A brand that sells science kits online to schools needs a bristlebot: a small craft robot that shakes itself along a table on a brush. It opens a lesson on vibration and simple circuits for pupils of twelve and over, with a teacher present. It should look handmade and have a friendly face that reacts to the shaking. Pupils should be able to follow the whole circuit by eye.

It is delivered assembled, thirty to a carton, and must arrive switched off, undamaged and with its power source fresh. A dead or broken one comes back as a return that costs more than the robot. Pupils start and stop it, and teachers renew its power source, with bare hands. It runs indoors on smooth, dry tabletops. It may wander, since nobody steers it.

The maker is a small woodworking shop with a hand-assembly bench. It has no soldering line and won't pay for moulds. Simple cutting tools up to 300 dollars are acceptable.

| Need | Target or limit |
|---|---|
| Volume | 20,000 a year |
| Cost to make | 4 dollars, for a price of about 12 |
| Size, length x width x height | At most 75 x 65 x 65 mm, to suit the carton's cells |
| Mass | At most 10 g |
| Supply | 3 V, about 0.2 W running |
| Running time | Half an hour on one power source |
| Travel | At least 5 mm/s on a smooth table, on any course |
| Standing | Stays upright on a desk sloping 5 degrees |
| Handling | Withstands 10 N on the face, pulled or pushed |

## Design

**What a 10 g robot can carry**

The mass limit settles the supply first. One AAA cell weighs about 11 g and gives only 1.5 V, so it is out. A CR2025 coin cell gives 3 V at 2.5 g. Its price is current: the motor that I want draws 0.07 A, and such cells are rated for a few milliamps. On paper 160 mAh / 70 mA is 2.3 hours. In practice the cell will sag to perhaps 2.4 V, and I count on half an hour until a test says otherwise.

The brush has to slip, or nothing moves. The robot weighs 8.7 g, or 0.085 N. Even at a friction of 0.6 the bristles grip with only 0.05 N. A 1030 coin motor has a rotor 0.56 g mm out of balance, which at 10,000 rpm (1,047 rad/s) gives 0.56e-6 x 1,047² = 0.6 N. At a sagging 8,000 rpm it is still 0.4 N, so there is plenty of shake.

A cylindrical motor with a bare weight on its shaft would shake as well, but it needs a clamp, and its weight would spin beside loose fibres. The coin motor has a closed steel cover and its own adhesive disc. Its 0.6 N in shear on 72 mm² of adhesive is under 0.01 MPa. Inside, the same force on a 0.6 mm shaft at a friction of 0.15 costs 0.6 x 0.15 x 0.3 = 0.03 mN m, against about 0.05 running and 0.14 at stall. No gearing is needed, because the weight is part of the rotor. It comes with its leads on, which suits a shop that doesn't solder.

**Keeping it off its nose**

The face hangs in front of the bristles, so I take moments about the front row of tufts, 29.5 mm from the tail. A wooden ball 23 mm across would weigh nearly 4 g and pull forward with about 75 g mm. A pom-pom of that size weighs 0.47 g. With two plastic wiggle eyes and two chenille stems as antennae, the whole face pulls with about 33 g mm.

Stacking the cell on the motor would shorten the wiring. The motor sits right over the front row, though, so a cell there balances nothing. Bamboo and tufts together give only about 24 g mm, and the robot would fall on its face. With the cell at the tail, centred 9 mm from the tip, it adds 2.5 x 20.5 = 51 g mm. The surplus of 42 g mm over 8 to 9 g puts the centre of mass about 5 mm behind the front row.

**The head**

A moulded plastic head is ruled out by the tooling limit. Cutting the heads off finished toothbrushes wastes most of each brush and leaves me with whatever back it happens to have. I want a flat deck for adhesives, so the shop makes its own head from bamboo: 45 long, 14 wide and 4.5 thick, with the grain lengthwise. Heads are routed ten in a row from a planed strip on a vacuum table. The deck's edge is cut first, then the strip is turned over for the holes and the outline. Working ten at a time keeps handling down at 20,000 a year.

The head carries 38 tufts in eleven rows, each in a hole 1.7 across and 3 deep, which leaves 1.5 mm of wood behind it. Each tuft is 30 nylon filaments folded round a brass staple. The staple is 2.1 long, so it bites 0.2 mm into each side of the hole. It stands at 30 degrees to the grain so that it doesn't wedge the bamboo apart. The tightest rows leave only 0.6 mm between holes, and 0.2 mm at their chamfered mouths. A careless stroke will split a head there, so those two rows must go to the 2.6 mm pitch of their neighbours, for which the head has room.

The tufts are upright, with 9 mm free. Slanted tufts would hold a steadier course but need tilted drilling, and the brief accepts wandering. The motor pushes about 5 mm ahead of the centre of mass, so the body yaws and rocks as it goes.

For handling, I take 10 N on the pom-pom with the tail held. The rear rows of holes are the weakest, and about equally so: at the four holes 9.5 mm from the tail, 10 N x 39.7 mm over a modulus of about 21 mm³ is 19 MPa. Bamboo along the grain takes several times that.

**A circuit without solder or switch**

A slide switch means extra joints to solder, so I use an 8 mm marking dot of clear film. A paper one would hide the black lead's end. The cell lies plus face up. The black lead arches over it, and the dot sticks the bare end to the plus face. The strands are curled into a hook so that about 8 mm of them is pinned and a tug doesn't draw them out. To stop the robot, a pupil lifts the dot with its lead, turns it round and presses it on the motor's cover. That cover is dead, and the bare lead then lies 7 mm from the cell.

The cell sits on a die-cut pad of 2 mm double-sided foam. The red lead loops out at the side and goes under the rim of the can, which is the plus pole, so its sleeve continues to 1 mm inside the minus face. About 10 mm of bare strand then lies between cell and foam, and the foam's spring keeps it in contact. The pad runs back to 1 mm from the tail, so a thumb on the dot presses above foam and doesn't tip the cell.

**Face and antennae**

Both stems are drawn tight round the neck by their own soft wire and twisted shut, which needs no hole or glue. The orange one spreads into two antennae; the blue one winds round one of them. At each antenna's tip two cut wires stand out by about 1.5 mm and would scratch, so a 2.2 mm bead of hot-melt glue covers them. It grips about 2 mm² of wire, which at 1 MPa holds 2 N. The pom-pom is pushed about 4.5 mm onto the neck with hot-melt glue and keeps the stems from sliding off the taper. Some 40 mm² of glue at 1 MPa would hold 40 N in a straight pull. The 16 mm eyes are bought sealed, and each 9.4 mm pupil slides freely under a 13.2 mm dome, so the face reacts to the shaking by itself.

**Order of work**

Tufts and staples go in first and are trimmed level. Then come the motor, the pad, the red lead's bare end and the cell. The stems follow, then the beads on the orange one's tips, the pom-pom and the eyes. The dot goes on last, for a trial run, and is then moved to off for packing. To renew the cell, lift the dot and peel the cell off the foam.

**Check against the brief**

- Volume: the head is routed in tens and the pad is die-cut; everything else is bought. Bench time at 20,000 a year is to be tested. It includes 20,000 x 38 = 760,000 tufts, so I must work out whether the bench can drive them or a brush maker has to.
- Cost: not costed. Stock craft parts, a motor with leads, a film dot as the switch and no moulds all serve it. Parts and bench time must still be priced against the 4 dollars, and the router's cutters and the pad's die against the 300 for tools.
- Size: met, at about 63 x 57 x 56 mm over eyes, antennae and their beads, within 75 x 65 x 65.
- Mass: met, at an estimated 8.7 g of 10.
- Supply: met at the cell's nominal voltage, 3 V x 0.07 A = 0.21 W, and less as it sags. Starting takes about 0.12 A for a moment.
- Running time: to be tested. The cell is heavily overloaded and fades throughout. If it falls short of half an hour, the motor must be one that draws less.
- Travel: missed. I expect anything from almost nothing to 10 mm/s, so I can't count on 5 mm/s from every robot. Tilted drilling is needed after all, so that every tuft leans tailward; the angle needs a trial, and standing a new sum.
- Standing: I estimate the centre of mass 15.8 mm up and 2.8 mm inside the nearest line of tuft centres, which gives 10 degrees. To be confirmed on a tilted board.
- Visible circuit: missed in part. Both leads can be followed by eye, and the black one's end shows through the clear dot, but the red one's end is hidden under the cell, and the motor's coils in its cover. I ask the buyer whether the lesson can do without seeing these two.
- Arriving switched off: to be tested. Only the dot's adhesive holds it at off in the carton.
- Arriving undamaged and fresh: not shown. The packed carton needs a drop test, and the trial run must be kept short, since it drains the cell.
- Bare hands: switch and cell need no tool. How many moves the dot's adhesive and the lead's bare strands survive needs a trial, which also decides whether spare dots are packed.
- Handling: the bamboo meets 10 N. The beads on the antennae miss it, at about 2 N, and one that is pulled off bares its wires. Glue run down into the pile should hold better; how far it must run needs a trial. The glue joint under a sideways push, the pom-pom's own binding, and the eyes' adhesive on loose fibre, are to be tested.

The most serious weak spot is the open coin cell. It comes off without a tool and is dangerous if swallowed. Rules that demand a locked battery compartment are not met, so this can't be sold as a toy, and the seller must settle where it may be sold at all. The cell needs a closed, clear housing that opens only by two separate movements at once, which bare hands can make, and the dot must still switch the robot from outside it. Its design has to fit the 1.3 g left and do without a mould, and will add cost. Nothing but adhesive locates the cell, and the foam will lose tack after a few changes.

The model below still has the open cell, the upright tufts, the two tight rows and beads that hold by the wire alone. I won't release it until the housing is in, the rows are widened, the beads hold 10 N, leaning tufts have reached 5 mm/s and still stand on the 5 degree slope, and the buyer has agreed to the two hidden parts of the circuit.

design.py (build123d, millimetres) builds the pieces and their assembly, and ends with product, the parts list, where each made piece names the folder of its shop programs. Its other words: bodies: what moves as one, the first standing still; joins: how the copies of a body hold; joints: a tree, each at 0 in the pose drawn; after: joints that move first; holds_by: the pair that keeps a setting, or hand, or load; loose: taken away before the rest moves; flexible: thin and springy; rolls: how it runs on the floor; cables: drawn only; order: each copy with the way it comes from, and how far; show: about six seconds of the product at work; slack: loose by nature, but captive; along: threaded on before the wire is fixed; flexes: a piece that bends as the hinge; in_place: wound, tied or threaded where it sits; yearly: how many are made in a year; spec: the ratings, loads, sizes and flows of such a product; turn: leaves its place by turning; drives: what moves each axis.

FILE: design.py
"""Bamboo bristlebot: a toothbrush head, shaken along by a coin motor, with a pom-pom face and chenille antennae."""

import math
import random
from bisect import bisect
from functools import cache
from itertools import accumulate, combinations, pairwise

from build123d import *

# x = 0 is the tail of the brush, the face looks toward -x, the floor is z = 0.

# Brush head
HEAD_L, HEAD_W, HEAD_T = 45, 14, 4.5  # the neck runs on through the collar and 4.5 deep into the pom-pom
HEAD_WIDEST = 18  # from the tail
TAIL_R, FLANK_R = 5, 90
NECK_CORNER_R = 1.5
HEAD_EDGE_R = 1
HOLE_D, HOLE_DEPTH, HOLE_CHAMFER = 1.7, 3, 0.2

# Tufts: colour, count and pitch across of each row, from the tail
FIRST_ROW, ROW_PITCH = 4.5, 2.5
ROWS = [("Red", 2, 3), ("Red", 3, 2.6), ("Red", 4, 2.3), *[("Yellow", 4, 2.6)] * 3, *[("Green", 4, 2.6)] * 2,
        ("Green", 4, 2.3), ("Blue", 3, 2.6), ("Blue", 2, 2.6)]
TUFT_FREE, TUFT_TIP_D = 9, 2
TUFT_STRANDS, TUFT_GROOVE = 10, 0.04  # outer strands of the bundle of 0.18 filaments
TUFT_FOLD = 0.8  # filaments between the anchor and the hole's floor
TUFT_BEND = 2  # degrees each way
ANCHOR_L, ANCHOR_H, ANCHOR_T = 2.1, 1.5, 0.25
ANCHOR_SKEW = -30  # to the grain, so that it doesn't split the bamboo
DECK = TUFT_FREE + HEAD_T

# Cell (IEC 60086 CR2025, plus can up), its pad and the dot that holds the upper lead
CELL_X = -9
CELL_D, CELL_H, CAN_H, CAN_EDGE_R = 20, 2.5, 2.2, 0.4
POLE_D, POLE_EDGE_R, CRIMP_D, GASKET_DEPTH = 16, 0.15, 17.5, 0.15
PAD_FRONT, PAD_W, PAD_T, PAD_CORNER_R = -16.5, 10, 2, 0.5
PAD_L, PAD_TAIL_R = 15.5, 4  # it runs back under the dot, so that a thumb there doesn't tip the cell
CELL_TOP = DECK + PAD_T + CELL_H
DOT_AT, DOT_D, DOT_T = (-3.8, -1.7), 8, 0.1
DOT_RAISE, DOT_TURN = 4, 180  # to stop the motor, the dot is lifted with its lead, turned about and stuck on the motor's cover
DOT_LIFT_FROM, DOT_LIFT_R = -1, 5  # the dot sticks by 33 mm2; ahead of its centre it leaves the cell and curves up over the lead's sleeve

# Coin vibration motor 1030; heights count from the bracket's underside
MOTOR_X, MOTOR_D, MOTOR_H = -29.5, 10, 3
TAPE_T = 0.15
CASE_T, LID_T, CASE_EDGE_R = 0.2, 0.25, 0.3
NOTCH_W, NOTCH_H, NOTCH_ANGLES = 0.8, 0.4, (90, 180, 270)  # where the cover is staked to the bracket
RIM_W, RIM_H, BOSS_D, BOSS_H = 0.3, 0.45, 1.2, 0.8
TONGUE_L, TONGUE_W = 7.2, 3.2
SHAFT_D, SHAFT_SEAT, SHAFT_PLAY = 0.6, 0.12, 0.03
FLEX_T = 0.15
TERMINAL_X, TERMINAL_Y, TERMINAL_SIZE = 6.3, 0.8, (1.4, 0.9, 0.4)
MAGNET_D, MAGNET_BORE, MAGNET_T = 8.4, 4.2, 0.8  # four poles
BRUSH_R, BRUSH_RUN, BRUSH_W, BRUSH_T, BRUSH_FOOT = 1.45, 1.1, 0.3, 0.05, 0.3
BRUSH_ANGLES = (45, 135)  # one pole apart
LOW_WASHER_D, LOW_WASHER_T, TOP_WASHER_D, TOP_WASHER_T = 1.4, 0.2, 2.8, 0.1
SLEEVE_D, END_PLAY = 1.5, 0.03
ROTOR_R, ROTOR_HUB_R, ROTOR_SPAN, ROTOR_T = 4.55, 3, 236, 1
ROTOR_BOARD_Z, ROTOR_BOARD_T = 1.35, 0.15
SEGMENTS, SEGMENT_DS, SEGMENT_GAP, SEGMENT_T = 6, (4, 2), 0.1, 0.06
COIL_R, COIL_ANGLE, COIL_SIZE, COIL_BAND = 2.8, 75, (3.6, 2.8), 0.95
WEIGHT_RADII, WEIGHT_SPAN = (1.8, 4.35), 66  # the rotor is 0.56 g mm out of balance: 0.6 N at 10,000 rpm
MOTOR_RPM = 10000
BRACKET_D = MOTOR_D - 2 * CASE_T
FLEX_TOP = CASE_T + FLEX_T
ROTOR_Z = ROTOR_BOARD_Z + ROTOR_BOARD_T
DOT_PARKED = DECK + TAPE_T + MOTOR_H - CELL_TOP  # the motor's cover lies lower than the cell's face
MOTOR_AT = Location((MOTOR_X, 0, DECK + TAPE_T))

# Leads, AWG 32: from the motor's terminals to where they are stripped, and on to their ends
LEAD_D, STRAND_D = 0.6, 0.25
FANNED_T = 0.08
LEAD_X, LEAD_Z = MOTOR_X + TERMINAL_X + TERMINAL_SIZE[0] / 2, DECK + TAPE_T + FLEX_TOP + LEAD_D / 2
PAD_TOP = DECK + PAD_T
RED_LEAD = [(LEAD_X, -TERMINAL_Y, LEAD_Z), (-21.4, -3, 14.2), (-21.1, -5.6, 14.4), (-19.7, -7.6, 14.7), (-17.3, -7.6, 15),
            (-15.3, -6.1, PAD_TOP - LEAD_D / 2), (-13.6, -5.3, PAD_TOP - LEAD_D / 2)]  # its sleeve ends past the can's rim and short of the pad
# The cell presses 10 mm of bare strand its whole thickness into the foam, which pushes back with about 1 N; the shaking asks 0.2 N
RED_END = [RED_LEAD[-1], (-12, -4, PAD_TOP - STRAND_D / 2), (-10.5, -2, PAD_TOP - STRAND_D / 2), (-7.5, 2.5, PAD_TOP - STRAND_D / 2)]
BLACK_LEAD = [(LEAD_X, TERMINAL_Y, LEAD_Z), (-20.2, 0.4, 16.2), (-19.2, -1, 19.4), (-10.4, -2.2, 19.3),
              (-7.3, DOT_AT[1], CELL_TOP + LEAD_D / 2)]
BLACK_END = [BLACK_LEAD[-1], (-6, DOT_AT[1], CELL_TOP + STRAND_D / 2)]
# The bare strands are curled into a hook, so that the stuck part of the dot pins 8 mm of them and a tug doesn't draw them out
BLACK_HOOK = [(x, DOT_AT[1] + y, CELL_TOP + FANNED_T / 2) for x, y in ((BLACK_END[-1][0], 0), (-4.5, -0.2), (-2.6, -0.9), (-1.3, 0), (-2.1, 1.5), (-4.3, 2))]

# Face. Pom-pom and chenille are mostly air: their fibres are drawn in locks, with the room between them left open
POMPOM_D, POMPOM_AT = 23, (-49.2, 0, 16)
POMPOM_BACK, POMPOM_BACK_TILT = 8, 15  # from its centre to where it is pressed flat against the collar
POMPOM_KNOT_D = 6  # where the fibres are bound and lie close
NAP_ROWS = 11
NAP_SLIM, NAP_BLOOM = 0.6, 1  # a lock thins to this share of its root, and its crimped ends spread again over this length
NAP_H, NAP_COVER = 0.3, 0.96  # height of its crown, and the share of the way to its neighbours that it spreads
NAP_RAGGED, NAP_STRAY = 0.15, 0.3  # by which a lock is longer or shorter, and stands off its place
FACE_TURN = 14  # the face is set looking a little to its right
EYE_SPREAD, EYE_RISE, EYE_SEAT = 61, 22, 10.3  # to each side, upward, and from the pom-pom's centre
EYE_D, EYE_BACK_T = 16, 0.3
DOME_D, DOME_H, DOME_T, DOME_DRAFT = 13.2, 3.2, 0.3, 12  # diameter and height are those inside
DOME_CROWN, DOME_SHOULDER_R, DOME_FOOT_R = 0.5, 1.2, 0.5
PUPIL_D, PUPIL_T, PUPIL_PLAY = 9.4, 0.8, 0.25
PUPIL_DROP = (DOME_D - PUPIL_D) / 2 - PUPIL_PLAY  # it lies at the bottom of the dome

# Chenille stems
WIRE_D = 0.6  # two 0.3 wires twisted together
WIRE_END, WIRE_END_D, WIRE_END_SUNK = 1.6, 0.5, 0.1  # the cut end of the twisted pair, which stands out of each antenna's tip
TIP_BEAD_D, TIP_BEAD_Z = 2.2, 1.2  # the glue over the cut is 0.7 thick or more, and clears the pile
WIRE_OFF = 0.32  # from the bamboo to the wire's middle: drawn tight, it crushes the pile between them
TWIST_R = 0.45  # of two legs that are twisted together
ORANGE_X, BLUE_X = -38.8, (-35.8, -36.6)  # where the stems go round the neck: the blue one under it, and over it
ORANGE_TWIST = ((ORANGE_X, -0.8, 15), (-39.5, -0.8, 22.5), 1.5)  # foot, top and turns: it shuts the loop above the deck
BLUE_TWIST = ((-36, -5.9, 9.6), (-36.2, -5.9, 13.4), -1)  # it shuts the loop on the near side of the neck
PILE_LOCKS, PILE_TWIST = 6, 23  # locks in a whorl, and degrees by which the twisted wires turn each whorl past the last
LONG_STEP, SHORT_STEP, SHORT_PILE = 0.3, 0.5, 3.2  # between whorls of long pile, and of pile under this radius, whose locks cling together
PILE_ROOT_R = 0.45  # where the wires grip the fibres and they lie close
PILE_LEAST = 0.6  # radius of the pile where it is crushed
LOCK_W = 1.15
PILE_RAGGED = 0.03  # share by which a fibre is shorter, for each mm of the pile's radius
PILE_STRAY = 0.08  # by which a fibre strays, as a share of its length
PILE_STIFF = 0.6  # share of the way to a wall that a fibre stays straight
PILE_IN_BEND = 0.9  # share of a bend's radius that the pile fills
PILE_MINGLE = 0.95  # share of the blue pile's radius that keeps the orange fibres out

BEATS, BEAT_SECONDS, BEAT_TURN = 18, 0.25, 540
STRIDE, STRIDE_UNEVEN = 1.5, 1.5
PUPIL_JOLT, PUPIL_SWING = 20, 50

ON_Z = (Align.CENTER, Align.CENTER, Align.MIN)
TUFTS = [(colour, -FIRST_ROW - row * ROW_PITCH, (k - (count - 1) / 2) * pitch)
         for row, (colour, count, pitch) in enumerate(ROWS) for k in range(count)]


def polar(radius, angle):
    return Vector(radius, 0).rotate(Axis.Z, angle)


def neck_half_width(x):
    return HEAD_W / 2 - FLANK_R + math.sqrt(FLANK_R**2 - (x + HEAD_WIDEST) ** 2)


def round_neck(x, piles):
    """Rows of a stem that is drawn tight round the neck: down the near side, under it, up the far side and back over the deck.

    piles: the pile's radius at each of the four edges, or None where the stem leaves that edge out."""
    flat_y, flat_z = neck_half_width(x) - HEAD_EDGE_R, HEAD_T / 2 - HEAD_EDGE_R
    rows = []
    for k, ((y, z), pile) in enumerate(zip(((-1, 1), (-1, -1), (1, -1), (1, 1)), piles)):
        bend = [polar(HEAD_EDGE_R + WIRE_OFF, 90 * (k + 1) + turn) for turn in (0, 30, 60, 90)]
        arc = [(y * flat_y + out.X, z * flat_z + out.Y) for out in bend]
        flat = [(y * flat_y * share, z * (HEAD_T / 2 + WIRE_OFF)) for share in (0.7, 0.35)]
        if pile:
            rows += [(x, across, TUFT_FREE + HEAD_T / 2 + up, pile) for across, up in (arc + flat if k % 2 else flat[::-1] + arc)]
    return rows


def twisted(twist, start, piles):
    """Rows of one leg of a twist, from its foot up; start: the side on which it begins; piles: the pile's radius at foot and top."""
    foot, top, turns = twist
    steps = round(8 * abs(turns))
    return [(*(Vector(foot) + (Vector(top) - Vector(foot)) * (k / steps) + polar(TWIST_R, start + 360 * turns * k / steps)),
             piles[0] + (piles[1] - piles[0]) * k / steps) for k in range(steps + 1)]


# The stems as bent: x, y, z of the wire, the radius of the pile there and, where it is stroked along the stem, its lean toward the next row
ORANGE_STEM = [
    (-40.2, 28.7, 46.6, 1.2, -0.3), (-39.4, 29.7, 45.7, 2.8, -0.3), (-38.2, 30.6, 43.6, 3.5, -0.4), (-37.5, 30.3, 40.5, 3.9, -0.5),  # far tip
    (-37, 28.5, 37.5, 4.6, -0.5), (-37, 26.5, 34, 6.8, -0.5), (-37, 25, 30, 7.4, -0.4), (-37, 22.5, 27, 7.2, -0.3),  # far lobe
    (-37.5, 18.5, 26.5, 4.4, -0.3),  # bound by the blue stem
    (-38.6, 13.2, 25.8, 4.3, 0.2), (-37.5, 9.8, 30, 4.8, -0.2), (-37, 5, 31, 5.4, -0.3), (-37.8, 1.5, 28.5, 4.6, -0.3), (-38.2, 0.6, 25.5, 3.2),  # far stalk
    *twisted(ORANGE_TWIST, -90, (2, 3.2))[::-1], (ORANGE_X, -2, 14, 1),
    *round_neck(ORANGE_X, (0.6, None, None, None))[2:5],
    (-38.7, -5.8, 12.3, 0.6, 0.6), (-39, -7.2, 12.4, 1.4, 0.6), (-39.3, -7.8, 11.3, 1.8, 0.5), (-39.3, -7.3, 9.8, 1.8, 0.2),  # a round bight
    (-38.9, -5.6, 8.7, 1.5), *round_neck(ORANGE_X, (None, 2, 2, 1.6))[4:], (ORANGE_X, 0.3, 14, 1.4),
    *twisted(ORANGE_TWIST, 90, (2, 3.2)), (-41.2, -3, 24.3, 4), (-43.2, -5.6, 24.7, 4.3, -0.2), (-42, -8.6, 26.8, 3.9, -0.1),  # it lies on the pom-pom
    (-40.6, -12, 31, 7.6), (-41, -14.5, 35.5, 8.3, 0.1), (-42, -14.5, 41, 7.8, 0.2),  # near lobe
    (-43.5, -14.5, 46.5, 6.8, 0.2), (-45, -14.5, 50.5, 5, 0.1), (-46.5, -14, 54, 1.6)]  # near tip
BLUE_STEM = [
    (-33.8, 18, 27.5, 2.5, 0.3), (-36.5, 17, 30.3, 2.8, 0.4), (-40.3, 16.4, 29.7, 3.1, 0.5), (-42, 16.8, 26.5, 3.1, 0.4),  # round the far antenna
    (-39, 19, 23.2, 2.6), (-34.5, 16.5, 23, 2), (-34, 11.5, 24.5, 2),  # behind its stalk
    (-37, 6, 25, 2, -0.3), (-39.8, 0.8, 26.5, 1.7, -0.3), (-41.8, -3.4, 30.3, 1.9, -0.3), (-44.3, -5.8, 30.6, 1.8, 0.4),  # over the fork
    (-45.1, -7.7, 27.7, 1.1, 0.4), (-42.5, -6.6, 28, 0.9), (-38.5, -4.8, 26, 1.4), (-36, -4, 22.5, 1.6),  # behind the near antenna
    (-36.8, -4.8, 19.2, 2.1, 0.3), (-37.4, -5.6, 16.2, 2.2, 0.4), *twisted(BLUE_TWIST, 0, (0.9, 1.6))[::-1], (BLUE_X[0], -4.9, 8.5, 0.8),
    *round_neck(BLUE_X[0], (None, 1.8, 2, None))[4:], *round_neck(BLUE_X[1], (None, None, None, 1.4))[1:],
    *round_neck(BLUE_X[1], (1.4, None, None, None))[:3], (BLUE_X[1], -5.2, 13.9, 1.6),
    *twisted(BLUE_TWIST, 180, (0.9, 1.6))[::-1], (-36.4, -4.7, 7.8, 0.7),
    (-38.2, -4, 7, 0.7, 0.4), (-39.6, -4.6, 6.6, 0.9, 0.6), (-40, -4.9, 5.8, 0.8, 0.4)]  # its end hangs under the neck


def head_outline():
    """Oval brush head: a round tail, flanks that swell to the widest place and narrow to the neck."""
    run, swell = HEAD_WIDEST - TAIL_R, HEAD_W / 2 - TAIL_R
    blend = Vector(-TAIL_R, 0) + polar(TAIL_R, 90 - 2 * math.degrees(math.atan2(swell, run)))
    widest = (-HEAD_WIDEST, HEAD_W / 2)
    neck = (-HEAD_L, neck_half_width(-HEAD_L))
    with BuildSketch() as outline:
        with BuildLine():
            TangentArc(widest, blend, tangent=(1, 0))
            TangentArc(widest, neck, tangent=(-1, 0))
            mirror(about=Plane.XZ)
            ThreePointArc(blend, (0, 0), (blend.X, -blend.Y))
            Line(neck, (neck[0], -neck[1]))
        make_face()
        fillet(outline.vertices().group_by(Axis.X)[0], NECK_CORNER_R)
    return outline.sketch


@cache
def head_blank():
    with BuildPart() as blank:
        extrude(head_outline(), amount=HEAD_T)
        fillet(blank.edges().filter_by(Plane.XY), HEAD_EDGE_R)
    return blank.part


def make_brush_head():
    """Origin at the tail, on the tufted face."""
    with BuildPart() as head:
        add(head_blank())
        with Locations([(x, y) for _, x, y in TUFTS]):
            Cylinder(HOLE_D / 2, HOLE_DEPTH, align=ON_Z, mode=Mode.SUBTRACT)
            Cone(HOLE_D / 2 + HOLE_CHAMFER, HOLE_D / 2, HOLE_CHAMFER, align=ON_Z, mode=Mode.SUBTRACT)
    return head.part


def bundle(d):
    """Section of a bundle of filaments, d across its outer strands."""
    pitch, groove = 360 / TUFT_STRANDS, d / 2 - TUFT_GROOVE
    with BuildSketch() as section:
        with BuildLine():
            for k in range(TUFT_STRANDS):
                ThreePointArc(polar(groove, k * pitch), polar(d / 2, (k + 0.5) * pitch), polar(groove, (k + 1) * pitch))
        make_face()
    return section.sketch


def make_tuft():
    """Origin at the hole's mouth. The bundle is folded round its anchor into two legs, which spread toward the tip."""
    with BuildPart() as tuft:
        loft([bundle(HOLE_D), Pos(Z=-TUFT_FREE) * bundle(TUFT_TIP_D)], ruled=True)
        extrude(bundle(HOLE_D), amount=HOLE_DEPTH, dir=(0, 0, 1))
        with Locations((0, 0, -TUFT_FREE)):
            Box(ANCHOR_L, ANCHOR_T, TUFT_FREE + HOLE_DEPTH - TUFT_FOLD, align=ON_Z, mode=Mode.SUBTRACT)
    return tuft.part


def make_anchor():
    """Flat brass staple, longer than the hole is wide, so that both ends bite into the bamboo."""
    with BuildPart() as anchor:
        Box(ANCHOR_L, ANCHOR_H, ANCHOR_T)
    return anchor.part


def make_cell_pad():
    """Origin under the middle of its front edge; the rear follows the round tail of the brush."""
    with BuildPart() as pad:
        with BuildSketch() as outline:
            Rectangle(PAD_L, PAD_W, align=(Align.MIN, Align.CENTER))
            fillet(outline.vertices().group_by(Axis.X)[-1], PAD_TAIL_R)
            fillet(outline.vertices().group_by(Axis.X)[0], PAD_CORNER_R)
        extrude(amount=PAD_T)
    return pad.part


def make_dot_sticker():
    """It is sold flat. Drawn as stuck: flat at the rear, curving up over the lead at the front."""
    with BuildPart() as dot:
        with BuildSketch(Plane.XZ):
            with BuildLine():
                Line((DOT_D, DOT_T / 2), (DOT_LIFT_FROM, DOT_T / 2))
                JernArc((DOT_LIFT_FROM, DOT_T / 2), (-1, 0), DOT_LIFT_R, -math.degrees(DOT_D / DOT_LIFT_R))
                offset(amount=DOT_T / 2)
            make_face()
        extrude(amount=DOT_D, both=True)
        Cylinder(DOT_D / 2, DOT_D, mode=Mode.INTERSECT)
    return dot.part


def make_cell():
    """The plus can lies on z = 0; its rim is crimped over a gasket round the raised minus face."""
    with BuildPart() as cell:
        Cylinder(CELL_D / 2, CAN_H, align=ON_Z)
        fillet(cell.edges().filter_by(GeomType.CIRCLE), CAN_EDGE_R)
        with Locations((0, 0, CAN_H - GASKET_DEPTH)):
            Cylinder(CRIMP_D / 2, GASKET_DEPTH, align=ON_Z, mode=Mode.SUBTRACT)
        Cylinder(POLE_D / 2, CELL_H, align=ON_Z)
        fillet(cell.faces().sort_by(Axis.Z)[-1].edges(), POLE_EDGE_R)
    return cell.part


def ring(outside, bore, height):
    with BuildPart() as piece:
        with BuildSketch():
            Circle(outside / 2)
            Circle(bore / 2, mode=Mode.SUBTRACT)
        extrude(amount=height)
    return piece.part


def disc(d, height):
    with BuildPart() as piece:
        Cylinder(d / 2, height, align=ON_Z)
    return piece.part


def make_motor_tape():
    return disc(BRACKET_D, TAPE_T)


def make_motor_bracket():
    """Steel floor with a rim for the cover, a drawn boss for the shaft and a tongue for the terminals."""
    with BuildPart() as bracket:
        with BuildSketch():
            Circle(BRACKET_D / 2)
            Rectangle(TONGUE_L, TONGUE_W, align=(Align.MIN, Align.CENTER))
        extrude(amount=CASE_T)
        with BuildSketch():
            Circle(BRACKET_D / 2)
            Circle(BRACKET_D / 2 - RIM_W, mode=Mode.SUBTRACT)
            Rectangle(TONGUE_L, TONGUE_W, align=(Align.MIN, Align.CENTER), mode=Mode.SUBTRACT)
        extrude(amount=RIM_H)
        Cylinder(BOSS_D / 2, BOSS_H, align=ON_Z)
        Hole(SHAFT_D / 2)
    return bracket.part


def make_motor_cover():
    with BuildPart() as cover:
        Cylinder(MOTOR_D / 2, MOTOR_H, align=ON_Z)
        fillet(cover.faces().sort_by(Axis.Z)[-1].edges(), CASE_EDGE_R)
        Cylinder(BRACKET_D / 2, MOTOR_H - LID_T, align=ON_Z, mode=Mode.SUBTRACT)
        Cylinder(SHAFT_D / 2, MOTOR_H - LID_T + SHAFT_SEAT, align=ON_Z, mode=Mode.SUBTRACT)
        Box(TONGUE_L, TONGUE_W, RIM_H, align=(Align.MIN, Align.CENTER, Align.MIN), mode=Mode.SUBTRACT)
        with Locations([Rot(Z=turn) for turn in NOTCH_ANGLES]):
            Box(MOTOR_D, NOTCH_W, NOTCH_H, align=(Align.MIN, Align.CENTER, Align.MIN), mode=Mode.SUBTRACT)
    return cover.part


def make_motor_shaft():
    return disc(SHAFT_D, MOTOR_H - LID_T + SHAFT_SEAT)


def make_motor_flex_board():
    """Flexible circuit from the terminals to the brushes."""
    with BuildPart() as board:
        with BuildSketch():
            Circle(MAGNET_D / 2)
            Rectangle(TONGUE_L, TONGUE_W - 2 * CASE_T, align=(Align.MIN, Align.CENTER))
            Circle(LOW_WASHER_D / 2, mode=Mode.SUBTRACT)
        extrude(amount=FLEX_T)
    return board.part


def make_motor_terminal():
    with BuildPart() as terminal:
        Box(*TERMINAL_SIZE, align=ON_Z)
        fillet(terminal.faces().sort_by(Axis.Z)[-1].edges(), TERMINAL_SIZE[2] / 2)
    return terminal.part


def make_motor_magnet():
    return ring(MAGNET_D, MAGNET_BORE, MAGNET_T)


def make_motor_brush():
    """Leaf that rises from the flexible circuit; drawn as the commutator presses it down. Origin under its tip."""
    rise = ROTOR_BOARD_Z - SEGMENT_T - FLEX_TOP
    under = [(-BRUSH_RUN, 0), (BRUSH_FOOT - BRUSH_RUN, 0), (-BRUSH_FOOT / 2, rise - BRUSH_T), (BRUSH_FOOT / 2, rise - BRUSH_T)]
    with BuildPart() as brush:
        with BuildSketch(Plane.XZ):
            Polygon(*under, *[(x, z + BRUSH_T) for x, z in reversed(under)], align=None)
        extrude(amount=BRUSH_W / 2, both=True)
    return brush.part


def make_motor_lower_washer():
    return ring(LOW_WASHER_D, SHAFT_D, LOW_WASHER_T)


def make_motor_upper_washer():
    return ring(TOP_WASHER_D, SHAFT_D, TOP_WASHER_T)


def make_rotor_bearing():
    """Oil-filled sintered sleeve, between the two washers."""
    return ring(SLEEVE_D, SHAFT_D + SHAFT_PLAY, MOTOR_H - LID_T - TOP_WASHER_T - BOSS_H - LOW_WASHER_T - 2 * END_PLAY)


def sector(inner, outer, span):
    with BuildSketch() as shape:
        with BuildLine():
            near, far = (CenterArc((0, 0), r, -span / 2, span) for r in (inner, outer))
            Line(near @ 0, far @ 0)
            Line(near @ 1, far @ 1)
        make_face()
    return shape.sketch


def rotor_outline():
    with BuildSketch() as outline:
        Circle(ROTOR_HUB_R)
        add(sector(SLEEVE_D, ROTOR_R, ROTOR_SPAN))
        Circle(SLEEVE_D / 2, mode=Mode.SUBTRACT)
    return outline.sketch


def make_rotor_board():
    with BuildPart() as board:
        extrude(rotor_outline(), amount=ROTOR_BOARD_T, dir=(0, 0, 1))
    return board.part


def make_commutator():
    """Gilt segments under the rotor's board, on their insulating film."""
    with BuildPart() as commutator:
        add(ring(*SEGMENT_DS, SEGMENT_T))
        with PolarLocations(0, SEGMENTS):
            Box(SEGMENT_DS[0], SEGMENT_GAP, SEGMENT_T, align=(Align.MIN, Align.CENTER, Align.CENTER), mode=Mode.SUBTRACT)
    return commutator.part


def make_rotor_coil():
    with BuildPart() as coil:
        with BuildSketch():
            with Locations((COIL_R, 0)):
                SlotOverall(*COIL_SIZE, rotation=90)
                SlotOverall(*(size - 2 * COIL_BAND for size in COIL_SIZE), rotation=90, mode=Mode.SUBTRACT)
        extrude(amount=ROTOR_T)
    return coil.part


def make_rotor_weight():
    with BuildPart() as weight:
        extrude(sector(*WEIGHT_RADII, WEIGHT_SPAN), amount=ROTOR_T, dir=(0, 0, 1))
    return weight.part


def make_rotor_body():
    """Resin, moulded round the bearing, the two air-cored coils and the weight."""
    with BuildPart() as body:
        with BuildSketch():
            add(rotor_outline())
            add(sector(*WEIGHT_RADII, WEIGHT_SPAN), mode=Mode.SUBTRACT)
            with PolarLocations(COIL_R, 2, -COIL_ANGLE, 4 * COIL_ANGLE):
                SlotOverall(*COIL_SIZE, rotation=90, mode=Mode.SUBTRACT)
        extrude(amount=ROTOR_T)
    return body.part


def eye_plane(side):
    """Seat of the near (-1) or far (1) eye, about the pom-pom's centre: z looks out, y points up the eye."""
    out = Vector(-1, 0, 0).rotate(Axis.Y, EYE_RISE).rotate(Axis.Z, -FACE_TURN - side * EYE_SPREAD)
    return Plane(out * EYE_SEAT, x_dir=Vector(0, 0, 1).cross(out), z_dir=out)


POMPOM_FLATS = [eye_plane(-1), eye_plane(1), Plane.YZ.rotated((0, -POMPOM_BACK_TILT, 0)).offset(POMPOM_BACK)]


def pompom_ball():
    """The room that the pom-pom fills."""
    with BuildPart() as ball:
        Sphere(POMPOM_D / 2 - NAP_H / 2)
        for flat in POMPOM_FLATS:
            split(bisect_by=flat, keep=Keep.BOTTOM)
    return ball.part


def nap_fields():
    """Even triangles all over a ball, each as the three ways from the centre to its corners."""
    golden = (1 + math.sqrt(5)) / 2
    poles = [Vector(*(0, a, b, 0, a)[k:k + 3]) for k in range(3) for a in (-1, 1) for b in (-golden, golden)]
    for field in combinations(poles, 3):
        if all((a - b).length < 2.5 for a, b in combinations(field, 2)):
            def way(i, j):
                return tuple(round(size, 6) + 0 for size in (field[0] * i + field[1] * j + field[2] * (NAP_ROWS - i - j)).normalized())
            for i in range(NAP_ROWS):
                for j in range(NAP_ROWS - i):
                    yield way(i, j), way(i + 1, j), way(i, j + 1)
                    if i + j < NAP_ROWS - 1:
                        yield way(i + 1, j), way(i + 1, j + 1), way(i, j + 1)


def neck_walls(ways):
    """The end or the deck of the neck, if one of these ways from the pom-pom's centre runs into it."""
    end, deck = Vector(-HEAD_L - POMPOM_AT[0], 0, 0), Vector(0, 0, DECK - POMPOM_AT[2])
    for way in ways:
        wall = max(end, deck, key=lambda wall: room(way, [wall]))
        if (reach := room(way, [wall])) < POMPOM_D / 2:
            x, y, z = Vector(POMPOM_AT) + way * reach
            if z > TUFT_FREE and abs(y) < neck_half_width(x):
                return [wall]
    return []


def pompom_facets():
    """Each lock runs from the knot outward, and spreads at its end, unless an eye, the collar or the neck presses it flat."""
    scatter = random.Random(NAP_ROWS)
    astray = cache(lambda way: (Vector(way) + Vector(*(scatter.uniform(-NAP_STRAY, NAP_STRAY) for _ in range(3))) / (POMPOM_D / 2)).normalized())
    for field in nap_fields():
        ways = [astray(way) for way in field]
        out, length = sum(ways, Vector()).normalized(), POMPOM_D / 2 + scatter.uniform(-NAP_RAGGED, NAP_RAGGED)
        walls = [flat.origin for flat in POMPOM_FLATS] + neck_walls(ways)
        root = [way * POMPOM_KNOT_D / 2 for way in ways]
        spread = [out + (way - out) * NAP_COVER for way in ways]
        rim = [way * min(length - NAP_H, room(way, walls)) for way in spread]
        waist_at = max(min(corner.length for corner in rim) - NAP_BLOOM, POMPOM_KNOT_D / 2 + NAP_H)
        waist = [out * waist_at + (corner - out * POMPOM_KNOT_D / 2) * NAP_SLIM for corner in root]
        pressed = min(room(way, walls) for way in spread) < length
        for i in range(3):
            yield root[i - 1], root[i], waist[i], waist[i - 1]
            if pressed:
                yield from ((waist[i - 1], waist[i], rim[i]), (waist[i - 1], rim[i], rim[i - 1]))
            else:
                yield from ((waist[i - 1], waist[i], rim[i], rim[i - 1]), (rim[i - 1], rim[i], out * length))
        if pressed:
            yield rim


def facets_to_faces(facets):
    return [Face(Wire.make_polygon(corners)) for corners in facets]


def make_pompom():
    """Cut fibres, bound at the centre and trimmed to a ball. They part round the neck, which is pushed in with glue."""
    with BuildPart() as pompom:
        add(Solid(Shell(facets_to_faces(pompom_facets()))), clean=False)
    return pompom.part


def make_eye_back():
    return disc(EYE_D, EYE_BACK_T)


def dome_form(skin=0, flange=EYE_D):
    """The room under the clear dome, on a base 1 thick, grown by skin."""
    lean = math.radians(DOME_DRAFT)
    foot, wall_h = DOME_D / 2 + skin * (1 - math.sin(lean)) / math.cos(lean), DOME_H - DOME_CROWN
    shoulder = (foot - wall_h * math.tan(lean), skin + wall_h)
    with BuildPart() as form:
        with BuildSketch(Plane.XZ) as profile:
            with BuildLine():
                Polyline((0, skin + DOME_H), (0, -1), (flange / 2, -1), (flange / 2, skin), (foot, skin), shoulder)
                TangentArc((0, skin + DOME_H), shoulder, tangent=(1, 0))
            make_face()
            fillet(profile.vertices().sort_by_distance(shoulder)[0], DOME_SHOULDER_R + skin)
            fillet(profile.vertices().sort_by_distance((foot, skin))[0], DOME_FOOT_R - skin)
        revolve(axis=Axis.Z)
    return form.part


def make_eye_dome():
    with BuildPart() as dome:
        add(dome_form(DOME_T))
        add(dome_form(), mode=Mode.SUBTRACT)
    return dome.part


def make_pupil():
    return disc(PUPIL_D, PUPIL_T)


def stem_line(stem):
    """The wire's middle: two tangent bends from each row to the next."""
    points = [Vector(row[:3]) for row in stem]
    curve = Edge.make_spline(points)
    bends = []
    for (start, leaving), (end, arriving) in pairwise((point, curve.tangent_at(point)) for point in points):
        chord, both = end - start, leaving + arriving
        arm = chord.dot(chord) / (chord.dot(both) + math.sqrt(chord.dot(both) ** 2 + (4 - both.dot(both)) * chord.dot(chord)))
        middle = (start + end + (leaving - arriving) * arm) / 2
        bends += [Edge.make_tangent_arc(start, leaving, middle), Edge.make_tangent_arc(middle, middle - start - leaving * arm, end)]
    return Wire(bends)


def along_stem(line):
    with BuildPart() as wire:
        with BuildSketch(Plane(line @ 0, z_dir=line % 0)):
            Circle(WIRE_D / 2)
        sweep(path=line)
    return wire.part


def stations(stem):
    """Centre, direction, pile radius and lean at each whorl along a stem."""
    line, piles = stem_line(stem), [Vector(*row[3:], 0) for row in stem]
    marks = [0, *accumulate(math.dist(a[:3], b[:3]) for a, b in zip(stem, stem[1:]))]
    run = 0
    while True:
        row = min(bisect(marks, run), len(stem) - 1)
        radius, lean, _ = piles[row] + (piles[row - 1] - piles[row]) * ((marks[row] - run) / (marks[row] - marks[row - 1]))
        yield line @ (run / marks[-1]), line % (run / marks[-1]), radius, lean
        if run == marks[-1]:
            return
        step = SHORT_STEP if radius < SHORT_PILE else LONG_STEP
        run = run + step if marks[-1] - run > 1.5 * step else marks[-1]


def room(out, walls, binding=()):
    """How far a fibre reaches before it meets a wall (the way to its nearest point) or the pile of a stem bound over it."""
    reaches = [wall.dot(wall) / wall.dot(out) for wall in walls if wall.dot(out) > 0]
    for way, radius in binding:
        if (ahead := way.dot(out)) > 0 and (depth := radius**2 - way.dot(way) + ahead**2) > 0:
            reaches.append(ahead - math.sqrt(depth))
    return min(reaches, default=math.inf)


def combed(fibre, walls):
    """A fibre that runs toward a wall bends, and lies along it."""
    for wall in walls:
        if (over := fibre.dot(wall) / wall.dot(wall) - PILE_STIFF) > 0:
            fibre -= wall * (over - (1 - PILE_STIFF) * math.tanh(over / (1 - PILE_STIFF)))
    return fibre


def whorls(stem, bound_by):
    """The roots round the wire, and the two outer fibre ends of each lock, whorl by whorl."""
    places, scatter = list(stations(stem)), random.Random(PILE_LOCKS)
    across = Plane((0, 0, 0), z_dir=places[0][1]).x_dir
    solids = [Pos(Z=TUFT_FREE) * head_blank(), MOTOR_AT * disc(MOTOR_D, MOTOR_H), Pos(POMPOM_AT) * pompom_ball()]
    for k, (centre, along, radius, lean) in enumerate(places):
        walls = [solid.closest_points(centre)[0] - centre for solid in solids]
        before, after = places[max(k - 2, 0)], places[min(k + 2, len(places) - 1)]
        bend = (after[1] - before[1]) / (after[0] - before[0]).length
        inside = bend.normalized() * max(PILE_IN_BEND / bend.length, radius * PILE_STIFF)
        binding = [(place - centre, size * PILE_MINGLE) for place, _, size, _ in bound_by if (place - centre).length < radius + size]
        across = (across - along * across.dot(along)).normalized()
        spread = min(LOCK_W / radius, 2 * math.pi / PILE_LOCKS) / 2

        def out(turn):
            return across * math.cos(turn) + along.cross(across) * math.sin(turn)

        def fibre_end(turn):
            fibre = (out(turn) + along * (lean + scatter.uniform(-PILE_STRAY, PILE_STRAY))) * radius
            fibre = combed(fibre * (1 - scatter.uniform(0, PILE_RAGGED * radius)), [inside, *walls])
            return centre + fibre.normalized() * max(min(fibre.length, room(fibre.normalized(), walls, binding)), PILE_LEAST)

        turns = [math.radians(k * PILE_TWIST + j * 360 / PILE_LOCKS) for j in range(PILE_LOCKS)]
        middles = [turn + math.pi / PILE_LOCKS + scatter.uniform(-PILE_STRAY, PILE_STRAY) for turn in turns]
        yield [centre + out(turn) * PILE_ROOT_R for turn in turns], [(fibre_end(turn - spread), fibre_end(turn + spread)) for turn in middles]


def pile_facets(pile):
    """A lock stands on two roots of its whorl and one of the next; between two locks the core lies bare."""
    for (roots, ends), (next_roots, _) in pairwise(pile):
        for j, (left, right) in enumerate(ends):
            a, b, c, d = roots[j], roots[(j + 1) % PILE_LOCKS], next_roots[j], next_roots[(j + 1) % PILE_LOCKS]
            yield from ((a, b, right), (a, right, left), (b, c, right), (c, left, right), (c, a, left), (b, d, c))


def stem_pile(stem, bound_by=()):
    """Chenille pile: flat locks of fibre fan out from between the twisted wires."""
    pile, bore = list(whorls(stem, bound_by)), along_stem(stem_line(stem))
    mouths = bore.faces().filter_by(GeomType.PLANE)
    ends = [Face(Wire.make_polygon(roots), mouths.sort_by_distance(roots[0])[0].wires()) for roots, _ in (pile[0], pile[-1])]
    with BuildPart() as fibres:
        add(Solid(Shell([*facets_to_faces(pile_facets(pile)), *ends, *(bore.faces() - mouths)])), clean=False)
    return fibres.part


def orange_tips():
    """The two ends of the orange stem's twisted wires; z looks out of the tip."""
    line = stem_line(ORANGE_STEM)
    return [Plane(line @ 0, z_dir=-(line % 0)), Plane(line @ 1, z_dir=line % 1)]


def make_orange_stem_wire():
    """The twisted pair of wires, which stands out at each tip."""
    with BuildPart() as wire:
        add(along_stem(stem_line(ORANGE_STEM)))
        with Locations(*orange_tips()):
            with Locations((0, 0, -WIRE_END_SUNK)):
                Cylinder(WIRE_END_D / 2, WIRE_END, align=ON_Z)
    return wire.part


def make_tip_bead():
    """Drop of hot-melt glue round the cut wires of a tip. Origin where the pile ends."""
    with BuildPart() as bead:
        with Locations((0, 0, TIP_BEAD_Z)):
            Sphere(TIP_BEAD_D / 2)
        with Locations((0, 0, -WIRE_END_SUNK)):
            Cylinder(WIRE_END_D / 2, WIRE_END, align=ON_Z, mode=Mode.SUBTRACT)
    return bead.part


def make_orange_stem_pile():
    return stem_pile(ORANGE_STEM, list(stations(BLUE_STEM)))


def make_blue_stem_wire():
    return along_stem(stem_line(BLUE_STEM))


def make_blue_stem_pile():
    return stem_pile(BLUE_STEM)

EYES = [Location(POMPOM_AT) * eye_plane(side).location for side in (-1, 1)]

if __name__ == "__main__":
    tuft, anchor = make_tuft(), make_anchor()
    holes = {colour: [Location((x, y, TUFT_FREE), ANCHOR_SKEW) for c, x, y in TUFTS if c == colour] for colour, _, _ in ROWS}
    in_fold = Location((0, 0, HOLE_DEPTH - TUFT_FOLD - ANCHOR_H / 2), (90, 0, 0))
    terminal, brush, coil = make_motor_terminal(), make_motor_brush(), make_rotor_coil()
    back, dome, pupil = make_eye_back(), make_eye_dome(), make_pupil()
    bead = make_tip_bead()
    assembly = Compound(children=[
        Location((0, 0, TUFT_FREE)) * make_brush_head(),  # Brush head-1
        *[hole * tuft for hole in holes["Red"]],  # Red tuft
        *[hole * tuft for hole in holes["Yellow"]],  # Yellow tuft
        *[hole * tuft for hole in holes["Green"]],  # Green tuft
        *[hole * tuft for hole in holes["Blue"]],  # Blue tuft
        *[hole * in_fold * anchor for band in holes.values() for hole in band],  # Anchor
        Location((PAD_FRONT, 0, DECK)) * make_cell_pad(),  # Cell pad-1
        Location((CELL_X, 0, CELL_TOP), (180, 0, 0)) * make_cell(),  # Cell-1
        Location((*DOT_AT, CELL_TOP)) * make_dot_sticker(),  # Dot sticker-1
        MOTOR_AT * Pos(Z=-TAPE_T) * make_motor_tape(),  # Motor tape-1
        MOTOR_AT * make_motor_bracket(),  # Motor bracket-1
        MOTOR_AT * make_motor_cover(),  # Motor cover-1
        MOTOR_AT * make_motor_shaft(),  # Motor shaft-1
        MOTOR_AT * Pos(Z=CASE_T) * make_motor_flex_board(),  # Motor flex board-1
        *[MOTOR_AT * Pos(TERMINAL_X, side * TERMINAL_Y, FLEX_TOP) * terminal for side in (-1, 1)],  # Motor terminal
        MOTOR_AT * Pos(Z=FLEX_TOP) * make_motor_magnet(),  # Motor magnet-1
        *[MOTOR_AT * Rot(Z=turn) * Pos(0, BRUSH_R, FLEX_TOP) * brush for turn in BRUSH_ANGLES],  # Motor brush
        MOTOR_AT * Pos(Z=BOSS_H) * make_motor_lower_washer(),  # Motor lower washer-1
        MOTOR_AT * Pos(Z=MOTOR_H - LID_T - TOP_WASHER_T) * make_motor_upper_washer(),  # Motor upper washer-1
        MOTOR_AT * Pos(Z=BOSS_H + LOW_WASHER_T + END_PLAY) * make_rotor_bearing(),  # Rotor bearing-1
        MOTOR_AT * Pos(Z=ROTOR_BOARD_Z) * make_rotor_board(),  # Rotor board-1
        MOTOR_AT * Pos(Z=ROTOR_BOARD_Z - SEGMENT_T) * make_commutator(),  # Commutator-1
        MOTOR_AT * Pos(Z=ROTOR_Z) * make_rotor_body(),  # Rotor body-1
        *[MOTOR_AT * Pos(Z=ROTOR_Z) * Rot(Z=side * COIL_ANGLE) * coil for side in (-1, 1)],  # Rotor coil
        MOTOR_AT * Pos(Z=ROTOR_Z) * make_rotor_weight(),  # Rotor weight-1
        Location() * make_orange_stem_pile(),  # Orange stem pile-1
        Location() * make_orange_stem_wire(),  # Orange stem wire-1
        *[tip.location * bead for tip in orange_tips()],  # Tip bead
        Location() * make_blue_stem_pile(),  # Blue stem pile-1
        Location() * make_blue_stem_wire(),  # Blue stem wire-1
        Location(POMPOM_AT) * make_pompom(),  # Pompom-1
        *[eye * back for eye in EYES],  # Eye back
        *[eye * Pos(Z=EYE_BACK_T) * dome for eye in EYES],  # Eye dome
        *[eye * Pos(0, -PUPIL_DROP, EYE_BACK_T) * pupil for eye in EYES],  # Pupil
    ])

MOTOR = "coin vibration motor 1030, 3 V, 0.07 A, 10000 rpm, with leads and adhesive disc"
ORANGE = "bump chenille stem, orange"
BLUE = "chenille stem 6 mm, blue"
EYE = "self-adhesive wiggle eye 16 mm"
PILE = "polyester felt"
TUFT_COLOURS = {"Red": "#d8282c", "Yellow": "#d6d838", "Green": "#48d848", "Blue": "#0878c0"}
tuft_names = [f"{colour} tuft-{sum(c == colour for c, _, _ in TUFTS[:k + 1])}" for k, (colour, _, _) in enumerate(TUFTS)]
anchor_names = [f"Anchor-{k + 1}" for k in range(len(TUFTS))]
rotor = ["Rotor bearing-1", "Rotor board-1", "Rotor body-1", "Rotor coil-1", "Rotor coil-2", "Rotor weight-1", "Commutator-1"]
stator = ["Motor tape-1", "Motor bracket-1", "Motor cover-1", "Motor shaft-1", "Motor flex board-1", "Motor terminal-1", "Motor terminal-2",
          "Motor magnet-1", "Motor brush-1", "Motor brush-2", "Motor lower washer-1", "Motor upper washer-1"]


def lead(d, finish, points, on_sticker=0):
    """A cable in a smooth curve through the points; so many of the last ones lift with the sticker."""
    curve = Edge.make_spline([Vector(point) for point in points])
    bodies = ["body"] * (len(points) - on_sticker) + ["sticker"] * on_sticker
    return {"d": d, "finish": finish, "through": [[body, list(point), list(curve.tangent_at(Vector(point)))] for body, point in zip(bodies, points)]}


def shake(k):
    """One beat of the run: the rotor turns, the tufts whip over, the pupils swing and the body creeps on."""
    way = (-1) ** k
    return {"rotor": BEAT_TURN * k, "roll": STRIDE * k + STRIDE_UNEVEN * math.sin(k), **{name.lower(): way * TUFT_BEND for name in tuft_names},
            "near pupil": way * PUPIL_JOLT + PUPIL_SWING * math.sin(k / 2), "far pupil": -way * PUPIL_JOLT - PUPIL_SWING * math.sin(k / 3)}


looks = [eye_plane(side).z_dir for side in (-1, 1)]

product = {
    "name": "Bamboo bristlebot",
    "yearly": 20000,
    "pieces": {
        "Brush head": {"folder": "brush_head", "material": "bamboo", "finish": "bamboo"},
        "Cell pad": {"folder": "cell_pad", "material": "foam", "finish": "white foam"},  # with adhesive on both faces
        "Dot sticker": {"bought": "self-adhesive clear film marking dot 8 mm, die-cut on the roll", "material": "PET", "finish": "clear",
                        "grams": 0.007, "flexible": True},
        "Eye back": {"bought": EYE, "material": "PET", "finish": "white plastic", "grams": 0.08},
        "Eye dome": {"bought": EYE, "material": "PET", "finish": "clear", "grams": 0.12},
        "Pupil": {"bought": EYE, "material": "PET", "finish": "black plastic", "grams": 0.08},
        "Pompom": {"bought": "craft pom-pom 23 mm, red, polyester fibre", "material": PILE, "finish": "#ee3020 felt", "grams": 0.47},
        **{f"{name} tuft": {"bought": f"nylon brush filament 0.18, {name.lower()}, cut 25 long, bundle of 30", "material": "PA6",
                            "finish": f"{colour} plastic", "grams": 0.022, "flexible": True} for name, colour in TUFT_COLOURS.items()},
        "Anchor": {"bought": "brass tuft staple, flat wire 1.5 x 0.25, 2.1 long", "material": "brass C260", "finish": "brass"},
        "Cell": {"bought": "coin cell CR2025, 3 V, 0.16 Ah", "material": "nickel steel can with filling", "finish": "nickel", "grams": 2.5},
        "Motor tape": {"bought": MOTOR, "material": "PET", "finish": "grey plastic", "grams": 0.01},
        "Motor bracket": {"bought": MOTOR, "material": "steel", "finish": "nickel", "grams": 0.14},
        "Motor cover": {"bought": MOTOR, "material": "steel", "finish": "nickel", "grams": 0.28},
        "Motor shaft": {"bought": MOTOR, "material": "stainless steel", "finish": "stainless steel", "grams": 0.006},
        "Motor flex board": {"bought": MOTOR, "material": "polyimide", "finish": "#c87818 plastic", "grams": 0.01},
        "Motor terminal": {"bought": MOTOR, "material": "tinned copper", "finish": "tin", "grams": 0.004},
        "Motor magnet": {"bought": MOTOR, "material": "neodymium", "finish": "blackened steel", "grams": 0.24},
        "Motor brush": {"bought": MOTOR, "material": "phosphor bronze", "finish": "gold", "flexible": True},
        "Motor lower washer": {"bought": MOTOR, "material": "PET", "finish": "white plastic", "grams": 0.001},
        "Motor upper washer": {"bought": MOTOR, "material": "PET", "finish": "white plastic", "grams": 0.001},
        "Rotor bearing": {"bought": MOTOR, "material": "sintered bronze", "finish": "bronze", "grams": 0.015},
        "Rotor board": {"bought": MOTOR, "material": "FR4", "finish": "green plastic", "grams": 0.014},
        "Commutator": {"bought": MOTOR, "material": "copper", "finish": "gold"},
        "Rotor body": {"bought": MOTOR, "material": "PBT-GF30", "finish": "#e0d8c0 plastic", "grams": 0.035},
        "Rotor coil": {"bought": MOTOR, "material": "copper", "finish": "copper", "grams": 0.04},
        "Rotor weight": {"bought": MOTOR, "material": "tungsten", "finish": "steel", "grams": 0.16},
        "Orange stem pile": {"bought": ORANGE, "material": PILE, "finish": "#ff4a20 felt", "grams": 0.55},
        "Orange stem wire": {"bought": ORANGE, "material": "annealed steel wire", "finish": "steel", "grams": 0.16},
        "Tip bead": {"bought": "polyamide hot-melt glue, amber, one drop", "material": "PA6", "finish": "#d8a850 plastic", "grams": 0.005},
        "Blue stem pile": {"bought": BLUE, "material": PILE, "finish": "#1018a0 felt", "grams": 0.18},
        "Blue stem wire": {"bought": BLUE, "material": "annealed steel wire", "finish": "steel", "grams": 0.13},
    },
    "bodies": {"body": ["Brush head-1"], "rotor": rotor, "near pupil": ["Pupil-1"], "far pupil": ["Pupil-2"], "sticker": ["Dot sticker-1"],
               **{name.lower(): [name] for name in tuft_names}},
    "joins": [
        # Motor, pad and eyes hold by their own pressure-sensitive adhesive; the cell peels off the pad to be changed
        ["Motor tape-1", "Brush head-1", "glue"],
        ["Cell pad-1", "Brush head-1", "glue"],
        ["Cell-1", "Cell pad-1", "glue"],
        # Each stem's soft wire is drawn tight round the neck and twisted shut
        ["Orange stem wire-1", "Brush head-1", "tie"],
        ["Blue stem wire-1", "Brush head-1", "tie"],
        # Hot-melt glue on 2 mm2 of wire: about 2 N
        *[[f"Tip bead-{k}", "Orange stem wire-1", "glue"] for k in (1, 2)],
        # Hot-melt glue wets the fibres on the neck's end and deck: 40 mm2, about 40 N. The pom-pom also keeps the collar from sliding off
        ["Pompom-1", "Brush head-1", "glue"],
        *[[f"Eye back-{k}", "Pompom-1", "glue"] for k in (1, 2)],
    ],
    "joints": [
        {"name": "rotor", "type": "hinge", "on": "body", "moves": "rotor", "at": [MOTOR_X, 0, DECK + TAPE_T + ROTOR_Z], "axis": [0, 0, 1]},
        # A pupil has no pivot: it slides anywhere under its dome, and mostly rolls round the wall
        *[{"name": name, "type": "hinge", "on": "body", "moves": name, "at": list(eye.position), "axis": list(look), "slack": True}
          for name, eye, look in zip(("near pupil", "far pupil"), EYES, looks)],
        # The switch, which its own adhesive holds either way. On: the dot sticks the bare lead to the cell. Off: it is lifted, turned about
        # and pressed down on the motor's cover, which is dead; the bare lead then lies 7 mm from the cell
        {"name": "sticker", "type": "turn-slide", "on": "body", "moves": "sticker", "at": [(DOT_AT[0] + MOTOR_X) / 2, DOT_AT[1] / 2, CELL_TOP], "axis": [0, 0, 1],
         "range": {"slide": [DOT_PARKED, DOT_RAISE], "turn": [0, DOT_TURN]}, "after": {"sticker.turn": DOT_TURN}, "loose": True,
         "holds_by": ["Dot sticker-1", "Cell-1"]},
        # A tuft bends along its whole length and in every direction, and much further under a finger
        *[{"name": name.lower(), "type": "hinge", "on": "body", "moves": name.lower(), "at": [x, y, TUFT_FREE], "axis": [0, 1, 0],
           "range": [-TUFT_BEND, TUFT_BEND], "flexes": name} for name, (_, x, y) in zip(tuft_names, TUFTS)],
    ],
    "drives": [{"joint": "rotor", "by": ["Motor magnet-1", "Rotor coil-1"], "rated": 0.00005, "peak": 0.00014, "speed": MOTOR_RPM * 6, "brake": False}],
    # It runs on the tips of its tufts. The rotor's 0.4 to 0.6 N is over ten times what they grip, so they slip all the time. That force
    # acts 5 mm ahead of the centre of mass, and the body yaws and rocks in step with it, which leaves a drift of up to 10 mm a second,
    # mostly face first. The tufts are upright, so it keeps no course and wanders or circles; its turning is left out
    "rolls": {"along": [-1, 0, 0], "wheels": []},
    # One rail: the cell. Plus can > black lead > terminal 2 > brush > commutator > coils > brush > terminal 1 > red lead > minus pole.
    # At 3 V the motor takes 0.07 A, and 0.12 A at the start. That is far over the cell's rated 3 mA, so it sags to about 2.4 V,
    # 8,000 rpm, and fades within half an hour. The dot sticker is the switch; there is no driver, brake, sensor or fuse, and the
    # cell's own resistance holds a short circuit to about 0.3 A. The cell lies open, so this is no toy for small children.
    "cables": [lead(LEAD_D, "#c02030 plastic", RED_LEAD), lead(STRAND_D, "tin", RED_END),
               lead(LEAD_D, "black plastic", BLACK_LEAD, 2), lead(STRAND_D, "tin", BLACK_END, 2), lead(FANNED_T, "tin", BLACK_HOOK, len(BLACK_HOOK))],
    "order": [
        {"put": ["Brush head-1"]},
        # Each tuft and its anchor are driven in together, in one stroke of the tufting needle
        {"put": tuft_names, "from": [0, 0, -1], "travel": 5},
        {"put": anchor_names, "from": [0, 0, -1], "travel": 15},  # then the tips are trimmed level
        {"put": stator + rotor, "from": [0, 0, 1], "travel": 10},
        {"put": ["Cell pad-1"], "from": [0, 0, 1], "travel": 10},
        {"put": ["Cell-1"], "from": [0, 0, 1], "travel": 10},  # on the red lead's bare end, which is laid on the pad first
        {"put": ["Orange stem pile-1", "Orange stem wire-1"], "in_place": "wound"},
        {"put": ["Blue stem pile-1", "Blue stem wire-1"], "in_place": "wound"},
        *[{"put": [f"Tip bead-{k}"], "from": list(tip.z_dir), "travel": 10} for k, tip in enumerate(orange_tips(), 1)],  # dabbed on hot
        {"put": ["Pompom-1"], "from": [-1, 0, 0], "travel": 20},
        *[{"put": [f"Eye back-{k}", f"Eye dome-{k}", f"Pupil-{k}"], "from": list(look), "travel": 10} for k, look in enumerate(looks, 1)],
        {"put": ["Dot sticker-1"], "from": [0, 0, 1], "travel": 10},  # over the black lead's bare end, for a trial run; it is then set to off, and packed so
    ],
    "show": [*[{"move": shake(k), "seconds": BEAT_SECONDS, "steady": True} for k in range(1, BEATS + 1)],
             {"move": {**dict.fromkeys(shake(0), 0), "rotor": BEAT_TURN * (BEATS + 1), "roll": shake(BEATS)["roll"], "sticker.slide": DOT_RAISE}, "seconds": 0.5},
             {"move": {"sticker.turn": DOT_TURN}, "seconds": 0.6}, {"move": {"sticker.slide": DOT_PARKED}, "seconds": 0.4}],
    "spec": {"grams": 8.7, "volts": 3, "watts": 0.2, "run_hours": 0.5},
}
